We rent transport equipment to factories and warehouses, where many people use it and few look after it. We need an autonomous towing robot that fetches our customers' castor carts and pulls them between halls.

1. Volume: 100 units a year.
2. It starts and tows 4,600 kg on level floors at 1.2 m/s or more. Our carts need 4% of their weight to start and 2% to roll.
3. It works an eight-hour shift, out loaded and back empty. Site chargers give 48 V and up to 80 A.
4. It couples and uncouples unattended, and by hand without power. The drawbar eye has a 26.5 mm hole, is 70 mm across and 16 mm thick, and puts up to 50 kg on the coupling. The bar is 40 mm wide. The eye's mid-height is 278 mm; on older carts it is 228 or 178 mm, set once at our depot.
5. The drawbar swings 80° to each side.
6. Limits: 2,100 mm long, 1,000 mm wide, 1,600 mm high, 700 kg. Keep 60 mm clear underneath.
7. It turns within a 1,600 mm radius, measured at its outermost corner.
8. Loads behind it stand up to 1,100 mm high and must not block its view for navigation.
9. It shares aisles with people, so ISO 3691-4 applies. It must detect a person lying in its path.
10. It crosses uneven floors and rainy yards, and gets knocked by pallets and carts.
11. A dead unit can be pushed away by hand.
12. Our depot changes the battery without a hoist. Opening the body must not mean recalibrating the navigation sensor.
13. The maker is a sheet-metal and machining firm. It has no press for large tools, and two fitters build each unit.

---

**Pull and grip**

I start with the pull, because it sets the mass and the wheels. Starting the train takes 4,600 × 9.81 × 0.04 = 1,805 N at the coupling, and rolling takes 902 N. With 655 kg for the tug at 2%, the tyres must give about 1,930 N to start and 1,030 N to roll.

The floor has to supply that. With 71% of 655 kg on the driven wheels and a friction of 0.5, grip is 0.71 × 655 × 9.81 × 0.5 = 2,280 N. The pull acts 278 mm up over a 1,085 mm wheelbase, so it moves another 460 N on to the rear axle and lifts grip to about 2,510 N.

A single driven and steered front wheel would be simpler. But the pull unloads it, so it would need 1,930 / 0.5 + 460 = 4,320 N, or 440 kg of the 655, on one tyre that also has to steer. I drive the rear pair through a differential and steer one free front wheel. Three wheels also stay on an uneven floor without suspension. Ten steel plates of 210 × 240 × 20 mm, 78 kg in all, hang behind the axle to keep the weight there.

**The drive**

The wheels are bought 4.00-8 solid tyres, 400 mm across and rated 750 kg each. One 48 V motor of 2.2 kW gives 12.4 N m rated and 28 N m peak. Two spur stages of 5:1 make 25:1, so after 6% loss the axle gets 290 N m rated and 660 N m peak: 1,450 and 3,300 N at the tyres. At 1,700 rpm the tug runs 1.4 m/s. A worm stage would be shorter, but it resists being driven backwards, and a dead unit must roll.

Ground clearance limits the last gear. With 85 teeth of module 2.5 it is 217.5 mm across, and the case round it ends 74 mm above the floor. At peak its teeth carry 660 / 0.10625 = 6,210 N; on the 17-tooth pinion that is 6,210 / (30 × 2.5 × 0.30) = 276 MPa, against about 430 MPa that case-hardened 16MnCr5 endures. The half shafts are 42CrMo4. Their thinnest section under torque, 24.5 mm beside the spline, sees 16 × 330,000 / (π × 24.5³) = 114 MPa. Where the shaft steps down to 32 mm for the hub, a wheel load of 2,510 N and half of it sideways at the tyre bend it with 2,510 × 0.0325 + 1,255 × 0.2 = 333 N m, or 103 MPa. A notch factor of 2.5 for the step and keyway makes that 258, against a bending fatigue strength of about 450 MPa, quenched and tempered.

The case halves are sand-cast A356 with 2° of draft, milled on joint, bores and bosses. Gears are hobbed; hubs, shafts and axle housings are turned. At 100 a year none of these needs a hard tool. The axle housings are welded, so shims between them and the frame take up the width error.

A spring-applied 10 N m brake gives 10 × 25 / 0.2 = 1,250 N at the tyres, which is less than they hold on a wet floor. A pull handle on the left releases it by cable, and twists to lock.

**Steering**

The front wheel carries about 1,860 N. Even if the friction rose to 0.8 and all of it acted at the tyre's edge, turning it on the spot would take 0.8 × 1,860 × 0.055 = 82 N m. A 750 W servo drives it through a 25:1 planetary reducer and a 20:80 gear pair; the drive is limited to 120 N m rated and 150 peak. The pinion then sees 38 N m, against the reducer's 110. The stem runs in two opposed tapered rollers. With 85° of lock the front wheel runs on a 1,090 mm radius and the guard's nose on 1,425 mm.

**A coupling that closes without power**

The eye asks for a 25 mm pin. I hold it in two jaws 55 mm apart. Between bush centres 75 mm apart, the drive's peak pull bends it with 3,300 × 75 / 4 = 62 N m, or 41 MPa, where 42CrMo4 yields at about 650. The eye's 50 kg bend the lower jaw at its root with 490 × 0.06 = 29 N m, or 2.5 MPa over 176 × 20 mm. Two bent cheeks form a V that brings the eye under the pin, and they let a 40 mm bar swing 107° each way.

An actuator fixed straight to the pin would have fewer pieces, but its self-locking screw would trap the pin when the power is off. Mine only lifts: its rod first wedges a catch open, then draws down the tail of a lever that raises the pin 75 mm, which is one jaw and the mouth. Springs close the pin and lock it. By hand, you lift the catch's trigger and then the handle. Inductive switches report the eye, the pin's two positions and the catch. The coupling's plates form one weldment on four M16 bolts, with holes in 50 mm steps for the two lower cart heights.

**Frame, battery and skin**

The frame is mostly laser-cut S235 plate, welded: 12 mm sides, an 8 mm floor and a 20 mm tail plate. A bent 40 × 3 mm tube runs along each side, and a 5 mm S355 band wraps the front wheel and the scanner.

Out loaded takes about 1,850 W and back empty about 450 W, so I plan for a mean of 1,200 W. Eight hours need 9,600 Wh; the 51.2 V, 200 Ah pack holds 10,240. It weighs 110 kg. Lifting it out upwards would need a hoist and would disturb the electronics, so it slides out to the left at 230 mm height on to a trolley. That costs a window in the left side plate with only 13 mm of plate above it; the 50 × 12 mm top rail welded there helps to carry the load. Even alone, the 73 mm of plate below the window would take half of the front wheel's 1,860 N × 0.76 m at 66 MPa, against 235.

The body's domed wheel wings would need press tools in steel, and moulding a shell 1.4 m long is out of reach here. I thermoform the lower shell and the cover in 4 mm ABS with 1.5° of draft, and rout the openings. Only the small sensor recesses and the tail lamp housing are moulded, in aluminium tools. Camera pods and button bezels are printed in PA12.

The lidar stands on a mast, its base 1,281 mm up. A cross dowel in two slots holds the head's heading to 0.06° either way, so that the cover can come off without setting the heading anew. The safety scanner looks out under the guard's nose at 150 mm, low enough to cut a 200 mm body on the floor. A skid protects it, and three screws level it.

Power units sit on an aluminium tray over the battery, and logic units on a deck above. The harness rises through four trimmed windows. The coupling's leads have slack for the lower settings, and the scanner's cable is clamped along the guard, clear of the wheel.

**Building it**

Coupling, transaxle and steering head are built on the bench. The transaxle goes up into slots that are open at the bottom; then come steering, power tray, deck and mast, shell, pod guards, cover, lidar head, and last the battery. Changing the pack means its two plugs, three sensor leads and twelve screws.

**Against the brief**

- Volume, 100 a year: to be shown; it leaves one pair of fitters about 220 / 100 = 2.2 days a unit. No piece needs a large press in the maker's shop, but the 650 mm wide tail lamp housing has to come from a moulder.
- Towing 4,600 kg: met on paper on a dry floor, 1,930 N against about 2,510; the axle loads are still to be weighed. To be tested in a wet yard: at a friction of 0.4, six ballast plates would leave 1,870 N, which does not start the full train. Ten make it 0.4 × (0.71 × 655 × 9.81 + 460) = 2,010 N, against 1,930. That spares about 4% on a guessed friction. On the oldest carts the pull acts only 178 mm up and moves 1,805 × 178 / 1,085 = 296 N on to the rear axle; 0.4 × (0.71 × 655 × 9.81 + 296) = 1,940 N then spares under 1%. So a start with the full train in the rain is still to be tried, at the lowest coupling height too; if it slips, ballast must be added within the 45 kg left under the mass limit.
- Speed: met, 1.4 m/s against 1.2.
- Eight hours: to be tested. On paper a new pack ends the shift with 6% left. Below 94% of its capacity a pack will need charging at breaks, 1,370 Wh in 20 minutes at 80 A; whether the sites allow that is still to be asked, or the pack must be larger.
- 48 V charging at 80 A: met on paper. The inlet and its fuse are rated 100 A, 1.25 × 80; rated for just 80 A, both would run at their limit through every charge.
- Coupling, automatic and by hand, at three heights: met by layout, reliability to be tested, but missed in one case: if the power fails while the actuator holds the pin up, the pin stays up until the power returns. The actuator must therefore have a hand crank that lets the pin down; reaching it has to be worked out.
- Drawbar swing: met, about 91° against 80°; there the cart's widening drawbar meets the tug's skirt.
- Size: met, about 1,880 mm long, 916 wide and 1,406 high, against 2,100, 1,000 and 1,600. The side camera pods stand 9 mm outside the tyres and would meet a doorpost first, so a bent 5 mm steel hoop goes round each, 14 mm further out. It is bolted through the ABS wall to the deck's frame and ends 12 mm above the lenses, which look down and out.
- Mass: to be weighed. The estimate is 655 kg, which is 6% under the limit. Clearance: met, 74 mm against 60, but for the rubber earthing strap, which has to touch the floor; the buyer has yet to allow that.
- Turning: met, 1,425 mm against 1,600.
- View over loads: met, 1,281 mm against 1,100, though the four posts that guard the lidar hide about 7° each.
- ISO 3691-4: missed. No safety-rated sensor looks aft, so it backs on to carts at creep speed. A second safety scanner must look aft; how it sees past the coupling and the cart has to be worked out. The model below has neither this scanner nor the actuator's hand crank yet, and no unit may ship without this scanner. The stop is to be tested. With the train pushing, the tyres hold about 2,050 N on a dry floor and 1,640 N on a wet one. A 16 N m brake would pull 2,000 N and make them slide in the wet; the 10 N m brake pulls 1,250 N, or 1,330 N with the gears' loss. On the brake alone, a stop from 1.4 m/s takes 5,255 × 1.4² / (2 × (1,250 + 1,030)) = 2.3 m, plus the reaction time, but 5,255 × 1.4² / (2 × 1,250) = 4.1 m if the carts and the tug rolled with no drag. I set the scanner's field to cover the longest stop measured in the wet, behind the easiest-rolling carts. That can be 4.1 m plus the reaction time, and many scanners this small guard only 3 m; one that reaches far enough has still to be chosen.
- Rain, knocks and uneven floors: to be tested; the motor's and brake's protection class has to be fixed first.
- Pushing a dead unit: to be tested. The brake release frees the driven wheels, but the front wheel stays at the angle where it stopped. A 20 mm steel bar, 1 m long, to be supplied with each tug but not in the model yet, goes over the guard into a socket under the fork's crown and turns it. On the spot that takes up to 82 / 1.1 = 75 N at the bar's end, plus the servo's drag, which has to be measured.
- Battery without a hoist: met by layout, but drawing it out takes about 110 × 9.81 × 0.3 = 324 N, so the trolley needs a hand winch, not yet drawn. Body opened without recalibration: the slots allow 0.12° of yaw between two fittings, or 20 mm at 10 m; whether navigation bears that has to be worked out, and pitch and roll after refitting are to be tested.
- Two fitters: the build time is to be tested.

design.py (build123d, millimetres) builds the pieces and their assembly, and ends with product, the parts list, where each made piece names the folder of its shop programs. Its other words: bodies: what moves as one, the first standing still; joins: how the copies of a body hold; joints: a tree, each at 0 in the pose drawn; after: joints that move first; holds_by: the pair that keeps a setting, or hand, or load; stops: copies that meet at the end of a range; loops: pins that close a linkage; couples: gears, screws, belts and cables; followers: pushed along until they touch; rolls: how it runs on the floor; springs: their two ends; cables: drawn only; order: each copy with the way it comes from, and how far; show: about six seconds of the product at work; along: threaded on before the wire is fixed; yearly: how many are made in a year; spec: the ratings, loads, sizes and flows of such a product; drives: what moves each axis; tools: tool points with their payload; unit: two parts of one bought reducer or screw; tolerances: datums, sizes and fits that matter, by piece. Part 1 of 6:

FILE: design.py
"""Three-wheeled autonomous tug with its cart. x forward, y left, z up; origin on the floor under the rear axle."""

import math
from functools import cache, partial

from build123d import *


UP, DOWN, FWD, AFT, LEFT, RIGHT = (Vector(v) for v in ((0, 0, 1), (0, 0, -1), (1, 0, 0), (-1, 0, 0), (0, 1, 0), (0, -1, 0)))
SIDES = (-1, 1)  # right, left
PITCH = {3: 0.5, 4: 0.7, 5: 0.8, 6: 1, 8: 1.25, 10: 1.5, 12: 1.75, 16: 2}
CLEAR = {3: 3.4, 4: 4.5, 5: 5.5, 6: 6.6, 8: 9, 10: 11, 12: 13.5, 16: 17.5}
TAPPING_PILOT = {2.9: 2.2, 4.2: 3.2}
EDGE_BREAK = 0.3  # on cut edges that a hand meets

# Wheels: 4.00-8 solid tyres, five M12 on a 112 circle, 67 centre bore
TYRE_D, TYRE_W, RIM_D, TREAD_LUGS = 400, 110, 192, 15
TRACK, WHEELBASE, AXLE_Z = 760, 1085, TYRE_D / 2
WHEEL_PCD, WHEEL_BOLTS, WHEEL_PILOT, DISC_OFFSET, DISC_T = 112, 5, 67, 18, 6

# Skin. Plans are (x, half width, corner radius).
WALL, DRAFT = 4, 1.5
SILL_Z, SEAM_Z, SHELL_TOP, CREASE_Z, TOP_Z = 219, 788, 800, 820, 939
HULL = ((-212, 262, 60), (30, 370, 300), (850, 370, 90), (1175, 0, 110))
PLATEAU = ((-45, 45, 40), (235, 232, 300), (665, 322, 150), (1135, 0, 130))
PANEL = ((200, 150, 50), (400, 240, 400), (640, 290, 120), (812, 172, 25))
PANEL_T, PANEL_LAND, COVER_LAP, SHELL_FLANGE = 3, 34, 6, 45
LINER_T, GLUE_LINE, WASHER_PASS = 10, 0.3, 22  # bonded in the cover: a ledge that stands on the shell's flange all round, and a doubler that lies on the pillars
LEDGE_TAPE = (30, 1)  # width, and thickness as pressed: it takes up the formed flange's unevenness and seals the seam
DOUBLER_X, DOUBLER_IN, DOUBLER_Z = (90, 1000), 18, TOP_Z - WALL - LINER_T
FENDER_R, FENDER_CENTRE, FENDER_Y, FENDER_BLEND = 600, (-35, 118, 175), 422, 85
BUSTLE_X, BUSTLE_LEAN, LEDGE, LEDGE_SLOPE = -297, 2.5, (-285, 570), 10
ARCH_R, ARCH_CENTRE, ARCH_HEM_Z, REAR_HEM_Z, REAR_TAB_Y = 242, (-8, 205), 335, 300, 346
HITCH_WINDOW, REAR_NOTCH = (155, 524), (220, 318, 366)
NOSE_CUT = ((833, SILL_Z), (997, 535))
CREASE_R, TRIM_R = 16, 8  # the formed shell's creases; inside corners left by the router
INSERT_AT, INSERT_L, INSERT_H, INSERT_DEPTH, SONAR_PITCH, SONAR_D = (460, 286), 310, 56, 26, 105, 22
SONAR_PLATE_T, DRAIN_D = 3, 14
INSERT_WALL, MOULD_R = 3, 1.5  # the mouldings' inside corners are rounded with half their wall
SONAR_BOX, SONAR_BOX_AT, SONAR_PORTS = (24, 90, 20), (270, 430), (-20, 0, 20)  # the left insert's leads unplug here
POD_AT, POD_PLATE, POD_W, POD_SCREWS = (428, 718), (138, 94, 3), 90, ((-22, 0), (22, 0))
CAMERA = (60, 24, 20)
REAR_POD, REAR_POD_X, REAR_POD_SCREWS, REAR_POD_WINDOW = (134, 76, 886), -190, ((-14, -48), (-14, 48)), (112, 28)
MARKER, MARKER_Z, MARKER_TURN, MARKER_GASKET, MARKER_SCREWS = (68, 24), 750, 22, 1.5, ((0, -22), (0, 22))
SOCKET_AT, SOCKET_WINDOW = (365, 592), (210, 106, 16)  # opening in the left wall for the socket plate
DOOR_AT, DOOR, DOOR_GAP, DOOR_LAND, DOOR_FRAME_T, DOOR_SCREWS = (640, 635), (230, 240, 16), 1, 17, 5, (206, 216)  # service door in the left wall
TAIL_PLAN, TAIL_Z, TAIL_WALL = ((-241, 280, 25), (-80, 328, 4)), (636, 680, 745, 771), 3
LENS_Y, LENS_Z, LENS = 139, 710, (244, 24, 3)
LED_BOARD, LED_HOLE_X, LED_STAND = (226, 26, 1.6), 106, 9
TAIL_SCREWS, TAIL_CABLE = ((50, 687), (200, 687), (140, 734)), (88, 742)
STOP_AT, STOP_BOSS, STOP_DISC, STOP_PASS = (0.36, 0.43), 5, 80, 46  # along and up the shoulder
BUTTON_HOLE = 22.3  # 22 mm push buttons to IEC 60947-5-1
SCREEN_X, SCREEN, SCREEN_HOLE, SCREEN_SCREWS = 694, (172, 248), (142, 222), (158, 180)
BUTTONS = [(x, side * 146) for x in (663, 724) for side in SIDES]
ANTENNA_X, SPOT_X, SPOT_PIVOT, SPOT_TILT = 308, 932, 44, 15
SPOT_LEAD_AT, SPOT_LEAD_HOLE, SPOT_LEAD_D = (SPOT_X - 45, 0), 8, 4  # a grommet grips the lamp's lead and keeps the rain out
PILLARS = [(x, side * y) for x, y in ((217, 112), (500, 244), (795, 146)) for side in SIDES]
SHELL_SCREWS = [(x, side * y) for x, y in ((-184, 150), (170, 342), (680, 342), (985, 174)) for side in SIDES]

# Mast
MAST_X, MAST_D, MAST_WALL, MAST_TOP, MAST_FOOT_T, MAST_BOLTS = 445, 50, 3, 1205, 8, 72
MAST_CABLE_D, MAST_CABLE_Z, MAST_CABLE_TURN, MAST_EXIT_Z, MAST_PIN_Z = 22, 1155, 140, 835, 1190
MAST_DOWEL, MAST_DOWEL_DOWN, MAST_SLOT = (6, 50), 8, (6.05, 12)  # a cross dowel in two slots clocks the lidar to 0.06 degrees each time it is put back
SEAT_Z, SEAT_D, SEAT_T, SPACER_PCD = 1275, 186, 6, 100
POST_PCD, POST_L, CAP_D, CAP_T = 168, 118, 205, 4
LIDAR_D, LIDAR_H, LIDAR_PCD = 112, 100, 76
LIDAR_LEAD_D, LIDAR_LEAD_BEND = 9, 35  # a split grommet grips the lead where it enters the mast and keeps the rain out

# Chassis
FRAME_Y, SIDE_T, FRAME_BOTTOM, FRAME_TOP, BULK_T = 300, 12, 150, 490, 8
INNER_Y = FRAME_Y - SIDE_T
TAIL_X, TAIL_T, BAY = -255, 20, (248, 850)
RAIL, RAIL_X, SLIDE_STRIP = (40, 70, 3), 170, (28, 2)
LEDGE_RAIL, RAIL_TOP, MOTOR_NOTCH_R = (90, 850, 50), FRAME_TOP + SIDE_T, 72
LEG_X, LEG_Y, FOOT_HOLES, FOOT_T, SQUARE, SQUARE_WALL = (145, 745), 315, 64, 6, 30, 2
CROSS_X = (40, 372, 745)
BAR_X, BAR_T, TRAY_X, TRAY_Y, TRAY_T, TRAY_SCREW_Y = (350, 635), 10, (285, 705), 280, 6, 262
TRAY_Z = RAIL_TOP + BAR_T + TRAY_T
DECK_T, DECK_Z = 6, SHELL_TOP - WALL
DECK_BOLTS = [(x, side * LEG_Y) for x in (110, 440, 620) for side in SIDES]
# A steel hoop round each side camera pod: half width, reach and thickness; its edges' heights are counted from its screws, and the lower one ends above the camera's view
POD_GUARD, POD_GUARD_Y, POD_GUARD_Z, POD_GUARD_SCREW = (60, 81, 5), 377, (-83, 11), 82
GUARD_BOLTS = [(POD_AT[0] + way * POD_GUARD_SCREW, side * LEG_Y) for way in SIDES for side in SIDES]
GUARD_SPACER_D, GUARD_HOLE = 16, 20  # the spacers pass through the shell's wall, so that a knock goes to the deck's frame
DECK_WINDOWS = ((-90, 0, 120, 260), (300, -215, 90, 110), (300, 215, 90, 110), (880, 0, 120, 200))
WINDOW_R = 20
BALLAST, BALLAST_Y, BALLAST_Z, BALLAST_LAYERS, BALLAST_BOLTS = (210, 240, 20), 174, 320, 5, ((35, -70), (35, 70))
STRAP_AT, BAY_VENT_Z = (-110, 185), 176
# The pack slides out to the left, over the guard tube, on to a trolley: through a window in the side plate and a hatch in the shell
PAD, PAD_X, PAD_SQUEEZE = (40, 40, 15), 180, 2  # a bar across the window presses it against the right side plate through rubber pads
BATTERY, BATTERY_X, BATTERY_Y, BATTERY_PLAY = (440, FRAME_Y + INNER_Y - 2 * (PAD[2] - PAD_SQUEEZE), 240), 545, SIDE_T / 2, 2
BATTERY_Z = FRAME_BOTTOM + BULK_T + RAIL[1] + SLIDE_STRIP[1]
BATTERY_TOP, BATTERY_MIDDLE = BATTERY_Z + BATTERY[2], BATTERY_Z + BATTERY[2] / 2
BAY_WINDOW, BAY_GUIDE = (BATTERY[0] + 2 * BATTERY_PLAY, BATTERY[2] + 14, 6), (120, 6)
RETAINING_BAR, RETAINING_SCREWS, INSERT_LUG_T = (492, 50, 10), [(BATTERY_X + side * 235, BATTERY_MIDDLE) for side in SIDES], 8
HATCH, HATCH_TOP, HATCH_LAND, HATCH_SCREW_IN = (496, 16), 494, 22, 12
SOCKET_PLATE, SOCKET_Y, SOCKET_D, SOCKET_SCREWS = (230, 170, 5), LEG_Y + LEDGE_RAIL[2] / 2, 50, ((0, -36), (0, 36))
RELEASE_X, CHARGE_X, ISOLATOR_X = 285, 352, 426
RELEASE_NECK = 24  # fingers pass behind the grip; it rests within the wall's line, and is twisted to lock outside it

# Guard
TUBE_D, TUBE_WALL, TUBE_BEND = 40, 3, 80
TUBE_PATH = ((245, 360, 197), (850, 360, 197), (1015, 300, 510), (1015, 170, 510))
OUTRIGGER_X = (280, 740)
BAND_T, BAND_X, BAND_NOSE_Y, BAND_BEND = 5, 1410, 70, 8
BAND_WELD_Z, BAND_ARM_Z, BAND_NOSE_Z, BAND_RISE = (240, 305), 178, (200, 340), (300, 460)  # the arms rise to the nose between these lengths
AXLE_NOTCH = 56  # the front axle is drawn out through the left arm
SKIRT_T, SKIRT_Y, SKIRT_Z, SKIRT_WING, SKIRT_TURN = 4, (152, 322), (190, 385), 85, 52
SCANNER, SCAN_Z, SCAN_WINDOW = (86, 104, 80), 150, 34  # ISO 3691-4: the beam cuts a 200 body that lies on the floor
SCANNER_X, SCANNER_Z = BAND_X - 6 - SCANNER[0], SCAN_Z - SCAN_WINDOW / 2
SCANNER_SCREWS = [(side * 30, SCANNER_Z + 66) for side in SIDES]
SKID_T, SKID_W, SKID_GAP, SKID_BEND, SCANNER_PLATE_Z = 8, 80, 5, 16, (210, 275)  # the skid's neck stands in the scanner's blind sector
HANGER_T, HANGER_W, HANGER_BEND, SKID_X = 5, 90, 6, SCANNER_X - 15  # the scanner hangs clear of the skid
NOSE_SHELF_Z, NOSE_SHELF_T, NOSE_LUG, NOSE_SCREWS = 312, 6, (SCANNER_X, SCANNER_X + 54, 58), [(SCANNER_X + x, side * 72) for side in SIDES for x in (12, 40)]
LEVELLERS, LEVELLER_L, LEVELLER_GAP = [*[(SCANNER_X + 20, side * 32) for side in SIDES], (SCANNER_X + 68, 0)], 28, 6  # a turn of the front one pitches the beam by 1.2 degrees
CLAMP_STAND, CLAMP_H, CLAMP_SCREW, SCANNER_CABLE_Z, BAND_CLAMPS, BULKHEAD_CLAMP = 8, 15, 12, 290, (215, 435), (-235, 440)  # hold the scanner's cable off the wheel

# Transaxle, its lengths counted from the case's joint
CASE_Y, CASE_ROOM, CASE_WALL, CASE_FACE, CASE_FLANGE, CASE_DRAFT, CASE_THREAD = -50, 60, 7, 85, 14, 2, 16
PRESSURE_ANGLE, FIRST, FINAL = 20, (2, 20, 100), (2.5, 17, 85)  # module, teeth of pinion and wheel
LAY_UP = FINAL[0] * (FINAL[1] + FINAL[2]) / 2
MOTOR_UP = LAY_UP + FIRST[0] * (FIRST[1] + FIRST[2]) / 2
CASE_R, CASE_NECK_R, CASE_BOLT_OUT = 114, 80, 17
CASE_BOLTS = [(centre + (r + CASE_BOLT_OUT) * math.cos(math.radians(a)), side * (r + CASE_BOLT_OUT) * math.sin(math.radians(a)))
              for centre, r, a in ((0, CASE_R, 145), (0, CASE_R, 100), (LAY_UP, CASE_R, 90), (MOTOR_UP, CASE_NECK_R, 80), (MOTOR_UP, CASE_NECK_R, 25)) for side in SIDES]
CASE_DOWELS = [(LAY_UP / 2, side * (CASE_R + CASE_BOLT_OUT)) for side in SIDES]
DOWEL_HOLE, DOWEL_POSITION = {-1: 8, 1: 8.03}, 0.035  # the m6 dowels are pressed into the right half, and slide into the left one
CASE_PLUGS = {"Drain plug": (-90, 0), "Level plug": (50, 78), "Breather": (296, 0)}  # SAE 80W-90 oil, filled through the breather to the level plug: the first wheel dips 19 deep
AXLE_FLANGE_PCD, AXLE_FLANGE_T, AXLE_END_PCD, AXLE_END_T, AXLE_END_PILOT = 104, 12, 135, 12, 70
AXLE_SHIM, END_FLOAT = 1, 0.15  # shims make up for the two weldments' widths; each ball bearing has room to its shoulder
CORD, GROOVE, AXLE_RING_D, MOTOR_RING_D, CASE_RING_OUT = 2, (3, 1.55), 80, 120, 6  # O-rings squeezed 22% in grooves filled to 68%
AXLE_END_BOLTS = [(sx * AXLE_END_PCD / 2 * math.cos(math.pi / 6), sz * AXLE_END_PCD / 4) for sx in SIDES for sz in SIDES]
AXLE_TUBE_D, AXLE_TUBE_WALL, RETAINER_PCD, RETAINER_T, RETAINER_THREAD = 60, 5, 89, 5, 14
DIFF_CENTRE, DIFF_D, DIFF_PCD, DIFF_BOLTS, RING_AT, RING_W = -15, 104, 126, 8, -10, 30
WHEEL_AT, WHEEL_W, PINION_W = 32, 24, 30
SPLINE, SPLINE_D, SPLINE_L, SHAFT_GAP = (1, 26), 28, 24, 12  # stub-toothed involute spline JIS D 2001 28 x 26 x 1, flank fit, which passes the seal's lip
SPLINE_SHIFT = (SPLINE_D / SPLINE[0] - SPLINE[1] - 0.4) / 2
SPLINE_TIP, SPLINE_ROOT = SPLINE_D - 0.2 * SPLINE[0], SPLINE_D - 2.9 * SPLINE[0]  # a gear hob cuts the root 0.25 deeper than the standard asks
SPLINE_TOOTH = SPLINE[0] * (math.pi / 2 + 2 * SPLINE_SHIFT * math.tan(math.radians(PRESSURE_ANGLE)))
SUPPORT_RING = (35.1, 45, 2.5)  # DIN 988: gives the 6207 its abutment of 42 or more
AXLE_END_Y, HUB_BEARING_Y, HUB_Y, HUB_L, HUB_FLANGE_T, SHAFT_END_Y = 255, 331, 348, 52, 14, 433
AXLE_WASHER = (21, 50, 6)  # DIN 6340: bridges the hub's bore under the nut's 50 kN at 200 N m
MOTOR_L, MOTOR_D, MOTOR_PCD, MOTOR_PILOT, MOTOR_SHAFT = 168, 122, 145, 110, 19  # 130 servo flange
BRAKE_L, BRAKE_D, BRAKE_PCD, BRAKE_LEVER = 50, 130, 112, (145, 0, 12)
BRAKE_THROW, SHEATH_BRACKET_T, ADJUSTER, SHEATH_BEND = 9, 5, (10, 26), 50  # the brake's lever tilts along the motor's axis, toward the sheath's adjuster
RELEASE_STROKE = round(BRAKE_LEVER[0] * math.sin(math.radians(BRAKE_THROW)))
ENCODER_L, ENCODER_HUB_L, ENCODER_PCD, ENCODER_SHAFT, ENCODER_FLAT = 24, 32, 68, 12, 5
KEYS = {19: (6, 6, 3.5), 22: (6, 6, 3.5), 30: (8, 7, 4), 32: (10, 8, 5)}  # DIN 6885: width, height, depth in the shaft
BEARINGS = {"6008": (40, 68, 15), "6205": (25, 52, 15), "6207": (35, 72, 17), "30208": (40, 80, 19.75), "30210": (50, 90, 21.75)}
TIGHT, TAPER_TIGHT, BACKLASH = 0.015, 0.045, 0.15  # interference of a ball bearing's pressed ring and of a tapered roller's; each gear's share of the play

# Steering
STEER = (2.5, 20, 80)
PINION_X = WHEELBASE - STEER[0] * (STEER[1] + STEER[2]) / 2
FORK_GAP, FORK_T, FORK_W, CROWN_Z, CROWN_T, STEER_GEAR_W, STEM_PCD = 132, 12, 120, 420, 15, 22, 86
STEER_GEAR_Z = CROWN_Z + CROWN_T
STEM_Z = STEER_GEAR_Z + STEER_GEAR_W
CHEEK_Y, CHEEK_T = 160, 10
STEER_SOCKET, STEER_SOCKET_X, STEER_TONGUE_W = (30, 20.5), (95, 155), 44  # takes a 20 bar that steers a dead unit; it stands between the tyre and the gear's shroud
HEAD_Z, HEAD_D, HEAD_PILOT, HEAD_TOP, HEAD_PCD = 476, 104, 106, 595, 128  # the locknut stands clear above the head, for its hook spanner and key
HEAD_CAP_SEAT, HEAD_CAP_H, HEAD_CAP_T, HEAD_CAP_PILOT, HEAD_CAP_PCD, HEAD_CAP_THREAD = 100, 21, 8, 3, 91, 12
LOWER_RACE_Z, UPPER_RACE_Z = 485, 575
STEER_RANGE, PEG_R, PEG_D, PEG_TURN = 85, 68, 12, 100
REDUCER_PCD, REDUCER_PILOT, REDUCER_L, REDUCER_SHAFT, REDUCER_RATIO, SERVO_PCD, SERVO_L = 100, 80, 110, 22, 25, 90, 135  # 80 servo flange, 70 spigot, 19 shaft
SHROUD_SCREWS = [(WHEELBASE - 62, side * 76) for side in SIDES]

# Hitch: 25 pin for a 26.5 drawbar eye
PIN_X, PIN_D, PIN_LIFT, JAW_Z, JAW_T, MOUTH, BUSH_D = -410, 25, 75, 235, 20, 55, 32
GUIDE_Z, GUIDE_L, GUIDE_PCD, GUIDE_FLANGE = JAW_Z + 2 * JAW_T + MOUTH, 120, 80, 10
HITCH_X, HITCH_T, HITCH_Y, HITCH_Z = TAIL_X - TAIL_T, 20, 150, (190, 500)
HITCH_BOLT_Y, HITCH_HOLES, HITCH_STEP, HITCH_BOLT_Z = 126, 6, 50, (225, 375)
FACE_X, FACE_T, FACE_Y, FACE_Z, RIB_T = -335, 15, 100, (215, 490), 12
LEVER_NOTCH, EYE_Z, EYE_T, EYE_D, DRAWBAR_W = (26, 424), 270, 16, 70, 40
TAIL_NOTCH, GUSSET = (64, 295), (52, 50, 70)  # the notch lets the hitch down by two steps with its actuator
CHEEK_OFF, CHEEK_TURN, CHEEK_BACK, CHEEK_WING, CHEEK_GAP, JAW_CHEEK_T = EYE_D / 2 + 0.5, 30, 45, 52, 25, 6  # the two cheeks form a shallow V that centres the eye under the pin
SENSOR_PITCH, SENSOR_GAP, SENSOR_WAY = 21, 2, (-50, 440)  # one of the two switches sees the eye wherever it lies in the mouth
SENSORS = [(0, JAW_Z + JAW_T + (MOUTH + side * SENSOR_PITCH) / 2) for side in SIDES]
LEVER_PIVOT, CROSS_PIN_Z, LEVER_TAIL, LEVER_W, LEVER_GAP, LEVER_T, LEVER_HUB_D = (-318, 492), 470, 105, 24, 21, 6, 30
HANDLE_AT, HANDLE_L = (-114, 22), 58
LEVER_ARM = LEVER_PIVOT[0] - PIN_X
LEVER_SHUT, LEVER_OPEN = (math.atan2(LEVER_PIVOT[1] - CROSS_PIN_Z - lift, LEVER_ARM) for lift in (0, PIN_LIFT))
# A sprung catch under a pin in the lever's tail locks the hitch pin home. The actuator's cross pin first wedges the catch open and then draws the tail down;
# by hand, the catch's trigger is lifted and then the handle. The springs alone close and lock it.
ROD_X, ROD_PIN, SHELF_Z, SHELF_Y, SHELF_T = -228, (10, 40), 400, 30, 10
ACTUATOR_HEAD, ACTUATOR_SCREWS, ACTUATOR_BOSS, ACTUATOR_STROKE = 47, 32.5, 30, 90  # head and centring boss to ISO 15552, size 32
ROD_TOUCH_Z, ROD_IN_Z = (LEVER_PIVOT[1] + (ROD_X - LEVER_PIVOT[0]) * math.tan(a) + (LEVER_W + ROD_PIN[0]) / 2 / math.cos(a) for a in (LEVER_SHUT, LEVER_OPEN))
ROD_OUT_Z = ROD_IN_Z + ACTUATOR_STROKE
CATCH_PIVOT, CATCH_Y, CATCH_HUB_D, CATCH_TURN, CATCH_RAMP = (-259, 428), -21, 18, 8, 27
CATCH_PIN, CATCH_PIN_R, CATCH_PLAY, CATCH_LAP = (8, 40), 55, 1.5, 2.5  # the pin bears behind the catch's pivot, so that a pull holds the catch shut
TRIGGER_X, TRIGGER_Z, CATCH_FOOT_X, CATCH_FOOT_TOP = -377, (434, 450), -180, 457
CATCH_SPRING, CATCH_SPRING_X = dict(wire=1.2, outer=12, active_coils=8, free_length=38, fitted_length=30), -195
SPRING_PEG, CATCH_TONGUE, CATCH_SWITCH = (8, 20), 8, (-190, 454)  # the switch sees the catch's foot only while it is shut
SWITCH_R, SWITCH_OFF, SWITCH_TAIL = 75, 6, 18  # two switches see the tail's edges within 8 of the pin's two ends of travel
PIN_SWITCHES = [(LEVER_PIVOT[0] + SWITCH_R * math.cos(a) - off * math.sin(a), LEVER_PIVOT[1] + SWITCH_R * math.sin(a) + off * math.cos(a)) for a, off in ((LEVER_SHUT, SWITCH_OFF), (LEVER_OPEN, -SWITCH_OFF))]
SPRING = dict(wire=2, outer=34, active_coils=7, free_length=124, fitted_length=102)  # 16 N on the closed pin, 69 N on the lifted one

# Bought electrics (place on the tray or deck, length, width, height, screw)
TRAY_UNITS = {"Inverter": ((395, 150), 190, 150, 70, 6), "Steering drive": ((628, -60), 150, 100, 45, 5), "Converter 24 V": ((400, -185), 210, 110, 50, 5),
              "Converter 12 V": ((365, -40), 140, 80, 38, 5), "Contactor": ((498, -30), 100, 60, 90, 5), "Breakers": ((625, -180), 130, 60, 40, 5),
              "Fuse holder": ((630, 225), 130, 44, 40, 5), "Charge fuse holder": ((630, 165), 130, 44, 40, 5), "Minus bar": ((630, 60), 130, 36, 30, 5)}
DECK_UNITS = {"Computer": ((166, 0), 230, 170, 62, 5), "Safety controller": ((610, -175), 140, 90, 60, 5), "Network switch": ((610, 175), 140, 80, 36, 5),
              "Inertial unit": ((330, 0), 70, 44, 24, 4), "Horn": ((110, -215), 90, 64, 48, 5)}
UNIT_FOOT, UNIT_EAR = 4, 16
FAN_AT, FAN, FAN_HOLES = (120, 205), (92, 25), 82.5
BOARD_AT, BOARD, BOARD_HOLES, BOARD_STAND = (625, 0), (160, 100, 1.6), ((-74, -44), (-74, 44), (0, -31), (0, 31), (74, -44), (74, 44)), 10
PLUG_H = 8.6
BOARD_SCREWS = [(BOARD_AT[0] + x, BOARD_AT[1] + y) for x, y in BOARD_HOLES]
BOARD_PLUGS = {"supply": (-56, -42), "actuator": (-38, -42), "eye sensor": (-19, -42), "right tail": (0, -42), "horn": (18, -42), "right marker": (36, -42), "spot": (54, -42),
               "hitch supply": (-36, -6), "computer": (-56, 42), "drives": (-35, 42), "fan": (-16, 42), "left tail": (0, 42), "buttons": (26, 42), "left marker": (54, 42)}

# The customer's cart and its load
CART_X, CART_Y, CART_DECK, CART_RIM, CART_TOP, MESH = (-2225, -971), 545, (125, 160), 215, 731, 30
CART_KERB, CART_POST, CART_BEARER = 185, 40, (40, 35)
CASTOR_D, CASTOR_W = 100, 32
CASTORS = [(x, side * 503) for x in (-2169, -1074) for side in SIDES]
HANDLE = ((-985, 374, 160), (-985, 374, 700), (-790, 374, 965))
PALLET, PALLET_X, LOAD, LOAD_X = (1060, 880, 108), -1620, (817, 742, 689), -1621


# ---------------------------------------------------------------- ways of drawing

def at(x, y, z, axis=UP, across=None, turn=0):
    """A place whose z lies along axis. Plates set RIGHT read as a side view, plates set FWD as a front view."""
    across = across or (UP.cross(axis) if abs(axis.X) > 0.9 else FWD)
    return Location(Plane((x, y, z), x_dir=across, z_dir=axis)) * Rot(0, 0, turn)


def circle_of(diameter, count, first=0, centre=(0, 0)):
    turns = [math.radians(first + k * 360 / count) for k in range(count)]
    return [(centre[0] + diameter / 2 * math.cos(a), centre[1] + diameter / 2 * math.sin(a)) for a in turns]


def corners_of(length, width, centre=(0, 0)):
    return [(centre[0] + sx * length / 2, centre[1] + sy * width / 2) for sx in SIDES for sy in SIDES]


def spots(place, points, z=0, flip=False):
    """Places for screws on a face of a placed piece."""
    return [place * Pos(x, y, z) * Rot(180 * flip, 0, 0) for x, y in points]


def outline(points, plane=Plane.XY):
    """A closed outline through (x, y) or (x, y, corner radius)."""
    with BuildSketch(plane) as sketch:
        Polygon(*[p[:2] for p in points], align=None)
        for x, y, radius in (p for p in points if len(p) > 2):
            fillet(sketch.vertices().sort_by_distance((x, y, 0))[0], radius)
    return sketch.sketch


def both_sides(half):
    """The points of an outline that is symmetric about its second axis, from its right half."""
    return [*half, *[(-p[0], *p[1:]) for p in half[::-1] if p[0]]]


def profile(outside, inside=(), chamfer=0.5):
    """The outer and inner lines (radius, z) of a turned piece, from steps of (diameter, z at which it ends); a cone has two diameters. Edges that stand out are chamfered, in bores as deep as a bar reaches."""
    def line(steps, way):
        points, z0, ends = [], 0, [d if isinstance(d, tuple) else (d, d) for d, _ in steps]
        for k, ((d0, d1), (_, z1)) in enumerate(zip(ends, steps)):
            drop = [way * (d - ends[j][j < k]) / 2 if 0 <= j < len(steps) else math.inf for d, j in ((d0, k - 1), (d1, k + 1))]
            groove = [0 < j < len(steps) - 1 and steps[j][1] - steps[j - 1][1] < 2 for j in (k - 1, k + 1)]
            c0, c1 = (chamfer * (d0 == d1 and rise >= 2 * chamfer and z1 - z0 > 3 * chamfer and not narrow and (way > 0 or depth < 90))
                      for rise, narrow, depth in zip(drop, groove, (z0, steps[-1][1] - z1)))
            points += [(d0 / 2 - way * c0, z0), (d0 / 2, z0 + c0), (d1 / 2, z1 - c1), (d1 / 2 - way * c1, z1)]
            z0 = z1
        return list(dict.fromkeys(points))
    return line(outside, 1), line(inside, -1) if inside else [(0, 0), (0, outside[-1][1])]


def section(outside, inside=(), chamfer=0.5):
    outer, inner = profile(outside, inside, chamfer)
    return outline(outer + inner[::-1], Plane.XZ)


def involute_teeth(module, teeth, thickness, root, tip):
    """Teeth of this thickness on the pitch circle, between two radii; one of them lies on +x."""
    pitch = module * teeth / 2
    base = pitch * math.cos(math.radians(PRESSURE_ANGLE))
    unwound = lambda r: math.tan(a := math.acos(min(base / r, 1))) - a
    half = lambda r: thickness / (2 * pitch) + unwound(pitch) - unwound(r)
    polar = lambda r, a: Vector(r * math.cos(a), r * math.sin(a))
    low = max(base, root)
    radii = [low + (tip - low) * f for f in (0, 0.2, 0.45, 0.7, 1)]
    edges = []
    for middle in (2 * math.pi * k / teeth for k in range(teeth)):
        for way in SIDES:
            edges.append(Edge.make_spline([polar(r, middle + way * half(r)) for r in radii]))
            if low > root:
                edges.append(Edge.make_line(*(polar(r, middle + way * half(low)) for r in (root, low))))
        edges.append(Edge.make_three_point_arc(*(polar(tip, middle + a) for a in (-half(tip), 0, half(tip)))))
        edges.append(Edge.make_three_point_arc(*(polar(root, middle + a) for a in (half(low), math.pi / teeth, 2 * math.pi / teeth - half(low)))))
    return Face(Wire(edges))


def gear_outline(module, teeth):
    return involute_teeth(module, teeth, math.pi * module / 2 - BACKLASH, module * (teeth / 2 - 1.25), tip_d(module, teeth) / 2)


def spline_outline(tip, play=0):
    return involute_teeth(*SPLINE, SPLINE_TOOTH + play, SPLINE_ROOT / 2, tip / 2)


def tip_d(module, teeth):
    return module * (teeth + 2)


def block(x, y, z, mode=Mode.ADD):
    with Locations((sum(x) / 2, sum(y) / 2, sum(z) / 2)):
        Box(abs(x[1] - x[0]), abs(y[1] - y[0]), abs(z[1] - z[0]), mode=mode)


def rod(diameter, z0, z1, places=((0, 0),), mode=Mode.ADD):
    with Locations(*places), Locations((0, 0, (z0 + z1) / 2)):
        Cylinder(diameter / 2, abs(z1 - z0), mode=mode)


def bore(diameter, z0, z1, places=((0, 0),)):
    rod(diameter, z0, z1, places, Mode.SUBTRACT)


def holes(diameter, places):
    with Locations(*places):
        Hole(diameter / 2)


def cored(place, depth, mouth, end):
    """The hole that a mould's tapered pin leaves, along the place's z."""
    with Locations(place * Pos(0, 0, depth / 2 - 0.25)):
        Cone(mouth / 2, end / 2, depth + 0.5, mode=Mode.SUBTRACT)


def lead_in(diameter, place, size=0.5):
    """The chamfer at a bore's mouth."""
    with Locations(place * Pos(0, 0, -size / 2)):
        Cone(diameter / 2, diameter / 2 + size, size, mode=Mode.SUBTRACT)


def tapped(size, depth, places):
    """Blind threads into the faces at these places, drilled three pitches deeper."""
    bore(size, 0, -depth, places)
    bore(round(size - PITCH[size], 1), 0, -depth - 3 * PITCH[size], places)


def hub_keyway(shaft):
    """Width and reach from the axis of the keyway in a hub."""
    width, height, depth = KEYS[shaft]
    return width + 0.04, shaft / 2 + height - depth + 0.3


def broach(shaft, length):
    width, reach = hub_keyway(shaft)
    block((0, reach), (-width / 2, width / 2), (0, length), Mode.SUBTRACT)


def encoder_flat(z0, z1, mode=Mode.SUBTRACT):
    """The flat on +x of a shaft that drives an encoder."""
    block((ENCODER_FLAT, ENCODER_SHAFT / 2 + 1), (-ENCODER_SHAFT / 2, ENCODER_SHAFT / 2), (z0, z1), mode)


def key_outline(shaft, z, length):
    with BuildSketch(Plane((shaft / 2 - KEYS[shaft][2], 0, z), x_dir=UP, z_dir=FWD)) as sketch:
        SlotOverall(length, KEYS[shaft][0])
    return sketch.sketch


def plan(corners, grow=0.0, z=0.0):
    """The edges round a plan, anticlockwise from its right rear corner."""
    ring = [(Vector(x, -y), r) for x, y, r in corners] + [(Vector(x, y), r) for x, y, r in corners[::-1] if y]
    arcs = []
    for k, (corner, radius) in enumerate(ring):
        back, on = ((ring[j % len(ring)][0] - corner).normalized() for j in (k - 1, k + 1))
        half = math.radians(back.get_angle(on)) / 2
        centre = corner + (back + on).normalized() * (radius / math.sin(half))
        ends = (corner + back * (radius / math.tan(half)), corner, corner + on * (radius / math.tan(half)))
        arcs.append([centre + (p - centre).normalized() * (radius + grow) + UP * z for p in ends])
    return [e for arc, after in zip(arcs, arcs[1:] + arcs[:1]) for e in (Edge.make_three_point_arc(*arc), Edge.make_line(arc[2], after[0]))]


def plan_face(corners, grow=0.0, z=0.0):
    return Face(Wire(plan(corners, grow, z)))


def inset(corners, by, radius):
    """A plan drawn in by so much, whose tight corners keep this radius."""
    ring = [Vector(x, y) for x, y, _ in corners]
    ring = [Vector(ring[0].X, -ring[0].Y), *ring, Vector(ring[-1].X, -ring[-1].Y) if ring[-1].Y else Vector(ring[-2].X, -ring[-2].Y)]
    drawn_in = []
    for before, corner, after, (*_, r) in zip(ring, ring[1:], ring[2:], corners):
        back, on = (before - corner).normalized(), (after - corner).normalized()
        p = corner + (back + on).normalized() * (by / math.sin(math.radians(back.get_angle(on)) / 2))
        drawn_in.append((p.X, round(p.Y, 6), max(r - by, radius)))
    return drawn_in


def lying_in(part, plane):
    return [e for e in part.edges() if all(abs(plane.to_local_coords(e @ t).Z) < 1e-3 for t in (0, 0.5, 1))]


def tan(degrees):
    return math.tan(math.radians(degrees))


# ---------------------------------------------------------------- skin

def lean(z):
    """How far the drafted wall stands outside the hull's plan at this height."""
    return (SHELL_TOP - z) * tan(DRAFT)


def on_wall(x, y, z, out):
    """A place on the drafted wall over a point of the hull's plan; its y runs up the wall."""
    return at(*(Vector(x, y, z) + out * lean(z)), (out + UP * tan(DRAFT)).normalized(), UP.cross(out))


def on_side(side, x, z):
    return on_wall(x, side * HULL[1][1], z, LEFT * side)


def on_rear(y, z):
    return on_wall(HULL[0][0], y, z, AFT)


def on_front_corner(side, z):
    arc = plan(HULL)[4]
    t = MARKER_TURN / math.degrees(arc.length / arc.radius)
    spot, out = arc @ t, (arc % t).cross(UP)
    return on_wall(spot.X, -side * spot.Y, z, Vector(out.X, -side * out.Y))


def on_shoulder(side):
    """The stop button's place on the top cover."""
    along, up = STOP_AT
    low, high = plan(HULL, COVER_LAP, CREASE_Z)[3], plan(PLATEAU, 0, TOP_Z)[3]
    spot = low @ along + (high @ along - low @ along) * up
    run = ((low @ 1 - low @ 0) * (1 - up) + (high @ 1 - high @ 0) * up).normalized()
    out = run.cross(high @ along - low @ along).normalized()
    flip = lambda v: Vector(v.X, -side * v.Y, v.Z)
    return at(*flip(spot), flip(out), flip(run))


def on_slope(x):
    """A place on the cover's rear slope; its x runs up the slope."""
    foot = Vector(HULL[0][0] - COVER_LAP, 0, CREASE_Z)
    run = (Vector(PLATEAU[0][0], 0, TOP_Z) - foot).normalized()
    return at(*(foot + run * ((x - foot.X) / run.X)), run.cross(LEFT), run)


SLOPE = on_slope(REAR_POD_X + REAR_POD[1] / 2 + 4)


@cache
def hull(grow, z0):
    """The upright body, grown by so much, from z0 up."""
    with BuildPart() as body:
        extrude(plan_face(HULL, grow + lean(z0), z0), SHELL_TOP + grow - z0, dir=UP, taper=DRAFT)
        fillet(lying_in(body.part, Plane.XY.offset(SHELL_TOP + grow)), CREASE_R + grow)
    return body.part


@cache
def bustle(grow, z0):
    """The rear ledge and the two wings: domes about the wheels, flattened to a lip round each arch."""
    rear = Plane((BUSTLE_X - grow, 0, REAR_HEM_Z), z_dir=(1, 0, -tan(BUSTLE_LEAN)))
    lips = [Plane((0, side * (FENDER_Y + grow), AXLE_Z), z_dir=(0, -side, -tan(DRAFT))) for side in SIDES]
    under = Vector(tan(LEDGE_SLOPE), 0, -1).normalized()
    ledge = Plane(Vector(LEDGE[0], 0, LEDGE[1]) - under * grow, z_dir=under)
    with BuildPart() as body:
        with Locations(FENDER_CENTRE):
            Sphere(FENDER_R + grow, rotation=(0, 0, 90))
        for plane in (Plane.XY.offset(z0), Plane.XZ, rear):
            split(bisect_by=plane)
        fillet([e for e in lying_in(body.part, rear) if e.geom_type == GeomType.CIRCLE], FENDER_BLEND + grow)
        for plane in (lips[0], ledge):
            split(bisect_by=plane)
        mirror(about=Plane.XZ)
        for planes in ([ledge], lips):
            fillet([e for plane in planes for e in lying_in(body.part, plane) if (e @ 0.5).Z > z0 + 1], CREASE_R + grow)
    return body.part


@cache
def shell_body(grow, z0):
    """Hull and bustle, blended where they meet."""
    both = hull(grow, z0), bustle(grow, z0)
    with BuildPart() as body:
        add(both)
        fillet([e for e in body.edges() if (e @ 0.5).Z > z0 + 1 and all(solid.shell().distance_to(e @ 0.5) < 1e-3 for solid in both)], CREASE_R - grow)
    return body.part


@cache
def cover_body(grow, z0):
    """The top cover: a rim, a shoulder that twists from the hull's plan to the plateau's, and a round at both creases."""
    def round_over(corner, coming, going, before, after, reach):
        a, b = corner - coming * reach, corner + going * reach
        return [(a, before), ((a + b + corner * 2) / 4, (before + after).normalized()), (b, after)]

    ribs = []
    for low, high in zip(plan(HULL, COVER_LAP, CREASE_Z), plan(PLATEAU, 0, TOP_Z)):
        count = 2 * max(2, round(max(low.length, high.length) / 80))
        for t in (k / count for k in range(count)):
            a, b, out = low @ t, high @ t, (low % t).cross(UP)
            way, foot = (b - a).normalized(), a + out * (lean(z0) - lean(CREASE_Z)) + UP * (z0 - CREASE_Z)
            normal = lambda f: ((low % t) * low.length * (1 - f) + (high % t) * high.length * f).cross(way).normalized()
            inward, steep = UP.cross(high % t), lambda edge: way / way.cross(edge % t).length
            rib = [(foot, out), *round_over(a, (a - foot).normalized(), steep(low), out, normal(0), 9),
                   *[(a + (b - a) * f, normal(f)) for f in (0.27, 0.5, 0.72)],
                   *round_over(b, steep(high), inward, normal(1), UP, 14)]
            ribs.append([p + n * grow for p, n in rib])
    nose, tail = (k for k, rib in enumerate(ribs) if abs(rib[0].Y) < 0.01)
    ribs = ribs[tail:] + ribs[:nose + 1]
    run = [0]
    for p, q in zip(ribs, ribs[1:]):
        run.append(run[-1] + (p[5] - q[5]).length)
    rings = [Edge.make_spline(list(ring), [RIGHT, LEFT], parameters=run) for ring in zip(*ribs)]
    skin = [face for first, last in ((0, 1), (1, 3), (3, 7), (7, 9)) for face in Shell.make_loft([Wire([ring]) for ring in rings[first:last + 1]]).faces()]
    lids = [Face(Wire([ring, ring.mirror(Plane.XZ)])) for ring in (rings[0], rings[-1])]
    return Solid(Shell([*skin, *[face.mirror(Plane.XZ) for face in skin], *lids])).fix()


def rear_cut():
    """Seen from behind (y, z): the hitch's window, the two notches and the hem."""
    (window_y, window_z), (inner, outer, notch_z), r = HITCH_WINDOW, REAR_NOTCH, TRIM_R
    return outline(both_sides([(window_y, window_z, 16), (window_y, REAR_HEM_Z, r), (inner, REAR_HEM_Z, r), (inner, notch_z, r), (outer, notch_z, r), (outer, REAR_HEM_Z, r),
                               (REAR_TAB_Y, REAR_HEM_Z, r), (REAR_TAB_Y, ARCH_HEM_Z, r), (FENDER_Y + 40, ARCH_HEM_Z), (FENDER_Y + 40, 0)]))


def nose_cut():
    """Seen from the side (x, z): the shell's edge follows the guard tube up and over the front wheel."""
    (x0, z0), (x1, z1) = NOSE_CUT
    return outline([(x0 - 80, z0), (x0, z0, 60), (x1, z1, 12), (BAND_X, z1), (BAND_X, 0), (x0 - 80, 0)])


def slot_cut():
    with BuildSketch() as sketch:
        with Locations(INSERT_AT):
            SlotOverall(INSERT_L + 1, INSERT_H + 1)
    return sketch.sketch


def service_cuts():
    """Seen from the side (x, z): the openings in the left wall."""
    with BuildSketch() as sketch:
        for centre, (length, height, radius), gap in ((SOCKET_AT, SOCKET_WINDOW, 0), (DOOR_AT, DOOR, DOOR_GAP)):
            with Locations(centre):
                RectangleRounded(length + 2 * gap, height + 2 * gap, radius + gap)
    return sketch.sketch


def hatch_outline(grow, foot):
    """Seen from the side (x, z): the battery's hatch in the left wall, open to the sill."""
    length, radius = HATCH
    return outline([(BATTERY_X + x, *rest) for x, *rest in both_sides([(length / 2 + grow, foot), (length / 2 + grow, HATCH_TOP + grow, radius + grow)])])


def shell_holes():
    """Diameter and place of each drilled hole in the shell's walls and flange."""
    found = [(CLEAR[6], at(x, y, SHELL_TOP)) for x, y in SHELL_SCREWS] + [(GUARD_HOLE, on_side(math.copysign(1, y), x, FRAME_Z)) for x, y in GUARD_BOLTS]
    for side in SIDES:
        found += [(CLEAR[4], p) for p in spots(on_side(side, *POD_AT), POD_SCREWS)] + [(12, on_side(side, *POD_AT))]
        found += [(CLEAR[4], on_rear(side * y, z)) for y, z in TAIL_SCREWS] + [(12, on_rear(side * TAIL_CABLE[0], TAIL_CABLE[1]))]
        found += [(CLEAR[4], p) for p in spots(on_front_corner(side, MARKER_Z), MARKER_SCREWS)] + [(8, on_front_corner(side, MARKER_Z))]
    return found


def make_lower_shell():
    with BuildPart() as shell:
        add(shell_body(0, SILL_Z))
        add(shell_body(-WALL, SILL_Z - 5), mode=Mode.SUBTRACT)
        extrude(plan_face(HULL, -SHELL_FLANGE, SHELL_TOP), 2 * WALL, dir=DOWN, mode=Mode.SUBTRACT)
        extrude(Plane.YZ.offset(ARCH_CENTRE[0] - 150) * rear_cut(), 200, dir=AFT, mode=Mode.SUBTRACT)
        for cut in (nose_cut(), slot_cut()):
            extrude(Plane.XZ * cut, TRACK, both=True, mode=Mode.SUBTRACT)
        bore(2 * ARCH_R, -TRACK, TRACK, [at(ARCH_CENTRE[0], 0, ARCH_CENTRE[1], RIGHT)])
        for cut in (service_cuts(), hatch_outline(DOOR_GAP, SILL_Z - 10)):
            extrude(Plane.XZ * cut, TRACK, dir=LEFT, mode=Mode.SUBTRACT)
        for diameter, place in shell_holes():
            bore(diameter, 2, -2 * WALL, [place])
    return shell.part


HATCH_SCREWS = [(BATTERY_X + side * (HATCH[0] / 2 - HATCH_SCREW_IN), z) for side in SIDES for z in (SILL_Z + HATCH_SCREW_IN, HATCH_TOP - HATCH_SCREW_IN)]


def make_door_frame():
    """Bonded behind the wall with elastic adhesive; the door and the hatch lie flush on it. Its legs are cut back for the insert and the retaining bar."""
    (length, height, radius), edge = DOOR, HATCH[0] / 2
    land, relief = edge - HATCH_LAND, (SILL_Z + 2 * HATCH_SCREW_IN + 4, BATTERY_MIDDLE + RETAINING_BAR[1] / 2 + 10)
    way_out = [(land, SILL_Z), (land, relief[0], 4), *[(edge + DOOR_GAP, z, 6) for z in relief], (land, relief[1], 4), (land, HATCH_TOP - DOOR_LAND, 6)]
    with BuildPart() as frame:
        with BuildSketch():
            add(hatch_outline(DOOR_LAND - 1, SILL_Z))
            add(outline([(BATTERY_X + x, *rest) for x, *rest in both_sides(way_out)]), mode=Mode.SUBTRACT)
            with Locations(DOOR_AT):
                RectangleRounded(length + 2 * DOOR_LAND, height + 2 * DOOR_LAND, radius + DOOR_LAND)
                RectangleRounded(length - 2 * DOOR_LAND, height - 2 * DOOR_LAND, 2 * radius, mode=Mode.SUBTRACT)
        extrude(amount=DOOR_FRAME_T)
        holes(5, corners_of(*DOOR_SCREWS, DOOR_AT) + HATCH_SCREWS)
    return frame.part


def make_battery_hatch():
    with BuildPart() as hatch:
        extrude(hatch_outline(0, SILL_Z), WALL, dir=UP)
        extrude(slot_cut(), WALL, dir=UP, mode=Mode.SUBTRACT)
        holes(CLEAR[5], HATCH_SCREWS)
    return hatch.part


def make_service_door():
    """Opens on the battery's plug, both fuses and the contactor."""
    with BuildPart() as door:
        with BuildSketch():
            RectangleRounded(*DOOR)
        extrude(amount=WALL)
        holes(CLEAR[5], corners_of(*DOOR_SCREWS))
    return door.part


PLATEAU_HOLES = [*[(CLEAR[6], pillar) for pillar in PILLARS], (CLEAR[8], (SPOT_X, 0)), (SPOT_LEAD_HOLE, SPOT_LEAD_AT)]


def cover_holes():
    return [*[(diameter, at(x, y, TOP_Z)) for diameter, (x, y) in PLATEAU_HOLES], *[(CLEAR[4], p) for p in spots(SLOPE, REAR_POD_SCREWS)], (12, SLOPE)]


def stop_pass(side):
    """Where the stop button's body goes through the cover, in plan."""
    return on_shoulder(side).position.X, on_shoulder(side).position.Y


def make_top_cover():
    with BuildPart() as cover:
        add(cover_body(0, SEAM_Z))
        add(cover_body(-WALL, SEAM_Z - 5), mode=Mode.SUBTRACT)
        extrude(plan_face(inset(PANEL, PANEL_LAND, 12), 0, TOP_Z + 1), 3 * WALL, dir=DOWN, mode=Mode.SUBTRACT)
        bore(STOP_PASS, CREASE_Z, TOP_Z, [stop_pass(side) for side in SIDES])
        for diameter, place in cover_holes():
            bore(diameter, 2, -2 * WALL, [place])
    return cover.part


def make_cover_ledge():
    """Half of the ring that is bonded into the cover's rim. It clears the washers of the shell's screws."""
    with BuildPart() as ledge:
        with BuildSketch():
            add(plan_face(HULL, COVER_LAP - WALL - GLUE_LINE))
            add(plan_face(HULL, -SHELL_FLANGE - 5), mode=Mode.SUBTRACT)
        extrude(amount=LINER_T)
        holes(WASHER_PASS, SHELL_SCREWS)
        split(bisect_by=Plane.XZ)
    return ledge.part


def make_cover_doubler():
    """Stiffens the cover's flat top round its opening, over the pillars and under the spot lamp."""
    with BuildPart() as doubler:
        with BuildSketch():
            add(plan_face(PLATEAU, -DOUBLER_IN))
            add(plan_face(inset(PANEL, PANEL_LAND, 12)), mode=Mode.SUBTRACT)
        extrude(amount=LINER_T)
        block(DOUBLER_X, (-TRACK, TRACK), (0, LINER_T), Mode.INTERSECT)
        for diameter, place in PLATEAU_HOLES:
            holes(diameter, [place])
    return doubler.part


def make_top_panel():
    with BuildPart() as panel:
        extrude(plan_face(PANEL), PANEL_T, dir=UP)
        with BuildSketch(), Locations((SCREEN_X, 0)):
            RectangleRounded(*SCREEN_HOLE, 4)
        extrude(amount=PANEL_T, mode=Mode.SUBTRACT)
        holes(MAST_D + 8, [(MAST_X, 0)])
        holes(16.5, [(ANTENNA_X, 0)])
        holes(BUTTON_HOLE, BUTTONS)
        holes(CLEAR[4], corners_of(*SCREEN_SCREWS, (SCREEN_X, 0)))
        holes(CLEAR[6], PILLARS)
    return panel.part

def make_right_bezel():
    """The dark lozenge round the stop button lies on the shoulder; its boss gives the button a flat seat."""
    place = on_shoulder(-1)
    with BuildPart() as bezel:
        extrude(outline([(-96, -42, 12), (106, -42, 12), (62, 44, 12), (-68, 44, 12)], Plane(place)), 20, both=True)
        add(cover_body(3, SEAM_Z), mode=Mode.INTERSECT)
        rod(STOP_DISC + 4, -10, STOP_BOSS, [place])
        add(cover_body(0.1, SEAM_Z - 5), mode=Mode.SUBTRACT)
        bore(34, -20, STOP_BOSS - 3, [place])
        bore(BUTTON_HOLE, -20, 20, [place])
    return bezel.part


def make_left_bezel():
    with BuildPart() as bezel:
        add(mirror(make_right_bezel(), Plane.XZ, mode=Mode.PRIVATE))
    return bezel.part


TAIL_CHIN = Plane((TAIL_PLAN[1][0], 0, TAIL_Z[1] + 5), z_dir=(-tan(22), 0, 1))


def tail_body(grow):
    """The tail lamp's housing: bevelled above and below, drafted, and tapering round both corners."""
    (x0, y0, r0), (x1, y1, _) = TAIL_PLAN
    low, knee, brow, high = TAIL_Z
    rings = []
    for z, back in ((low - 5, 20), (knee, 0), (brow, 0), (high + 5, 24)):
        half = [(x0 - grow + back, y0 + grow - back * 0.6, r0 + grow), (x1 - grow, y1 + grow * 0.7 - back * 0.05)]
        rings.append(outline([(x, -y, *r) for x, y, *r in half] + half[::-1], Plane.XY.offset(z)))
    with BuildPart() as body:
        loft(rings, ruled=True)
        for z, way in ((low - grow, 1), (high + grow, -1)):
            split(bisect_by=Plane((x0, 0, z), z_dir=(tan(1), 0, way)))
    return body.part


def tail_room():
    """The housing's hollow, rounded where roof, floor and bevels meet."""
    with BuildPart() as room:
        add(tail_body(-TAIL_WALL))
        fillet([e for e in room.edges() if abs((e % 0.5).Z) < 0.1 and (e @ 0.5).X < TAIL_PLAN[1][0]], MOULD_R)
    return room.part


TAIL_BOARD_X = TAIL_PLAN[0][0] + TAIL_WALL + LED_STAND


def make_tail_housing():
    rear = TAIL_PLAN[0][0]
    faces = [at(rear, side * LENS_Y, LENS_Z, AFT) for side in SIDES]
    bosses = [at(*on_rear(side * y, z).position, AFT) for side in SIDES for y, z in TAIL_SCREWS]
    posts = [at(TAIL_BOARD_X, side * LENS_Y + y, LENS_Z, AFT) for side in SIDES for y in (-LED_HOLE_X, LED_HOLE_X)]
    with BuildPart() as housing:
        add(tail_body(0))
        add(tail_room(), mode=Mode.SUBTRACT)
        for places, tip, start, length in ((bosses, 8.5, -2, 32), (posts, 6, 0, LED_STAND + 1)):
            with Locations(*places), Locations((0, 0, start + length / 2)):
                Cone(tip / 2, tip / 2 + length * tan(1), length)
        add(tail_body(0), mode=Mode.INTERSECT)
        add(hull(0, SILL_Z), mode=Mode.SUBTRACT)
        split(bisect_by=TAIL_CHIN)
        for slot, depth in (((LENS[0] + 0.4, LENS[1] + 0.4), 1.5), ((2 * LED_HOLE_X - 10, LENS[1] - 6), TAIL_WALL)):
            with BuildSketch(*map(Plane, faces)):
                SlotOverall(*slot)
            extrude(amount=-depth, mode=Mode.SUBTRACT)
        for boss in bosses:
            cored(boss, boss.position.X - rear - TAIL_WALL, 3.3, 2.8)
        bore(TAPPING_PILOT[2.9], 0, LED_STAND, posts)
    return housing.part


def make_tail_lens():
    with BuildPart() as lens:
        with BuildSketch():
            SlotOverall(*LENS[:2])
        extrude(amount=LENS[2])
    return lens.part


def make_tail_board():
    with BuildPart() as board:
        with BuildSketch():
            Rectangle(*LED_BOARD[:2])
        extrude(amount=LED_BOARD[2])
        holes(3.2, [(-LED_HOLE_X, 0), (LED_HOLE_X, 0)])
    return board.part


def make_pod_plate():
    with BuildPart() as plate:
        with BuildSketch():
            RectangleRounded(*POD_PLATE[:2], 12)
        extrude(amount=POD_PLATE[2])
        holes(CLEAR[4], POD_SCREWS)
        holes(12, [(0, 0)])
    return plate.part


def make_pod_guard():
    """Drawn in plan on its two feet: a strap bent round the side pod."""
    (half, reach, t), (low, high), end = POD_GUARD, POD_GUARD_Z, POD_GUARD_SCREW + 12
    with BuildPart() as guard:
        extrude(outline(both_sides([(half, reach, 2 * t), (half, t, t), (end, t), (end, 0), (half - t, 0, 2 * t), (half - t, reach - t, t)]), Plane.XY.offset(low)), high - low, dir=UP)
        chamfer([e for face in guard.faces().filter_by(Axis.Z) for e in face.outer_wire().edges()], EDGE_BREAK)
        bore(CLEAR[6], -1, t + 1, [at(side * POD_GUARD_SCREW, 0, 0, LEFT) for side in SIDES])
    return guard.part


GUARD_SPACER_L = POD_GUARD_Y - LEG_Y - SQUARE / 2
GUARD_SPACER = ([(GUARD_SPACER_D, GUARD_SPACER_L)], [(CLEAR[6], GUARD_SPACER_L)])


def make_guard_spacer():
    with BuildPart() as spacer:
        revolve(section(*GUARD_SPACER), Axis.Z)
    return spacer.part


POD_LENS = at(0, -39, 48, Vector(0, -1, 1).normalized())  # the side camera looks down and out
REAR_LENS = at(REAR_POD_X, 0, REAR_POD[2] - 19, AFT)
CAMERA_SCREWS = [Pos(x, CAMERA[1] / 2, -CAMERA[2] / 2) * Rot(-90, 0, 0) for x in (-18, 18)]
POD_ROOF, REAR_POD_ROOF, POD_WALL = 19, 7, 2


def camera_seat(lens, roof):
    """The camera hangs from the roof by two screws and looks out through the front."""
    screws = [lens * p for p in CAMERA_SCREWS]
    rod(11, 0.1, roof - 1, screws)
    with Locations(lens):
        Box(CAMERA[0] + 0.6, CAMERA[1] + 0.2, 3 * POD_WALL, mode=Mode.SUBTRACT)
    bore(CLEAR[3], 0, roof + 1, screws)
    bore(6.5, 4, roof + 1, screws)
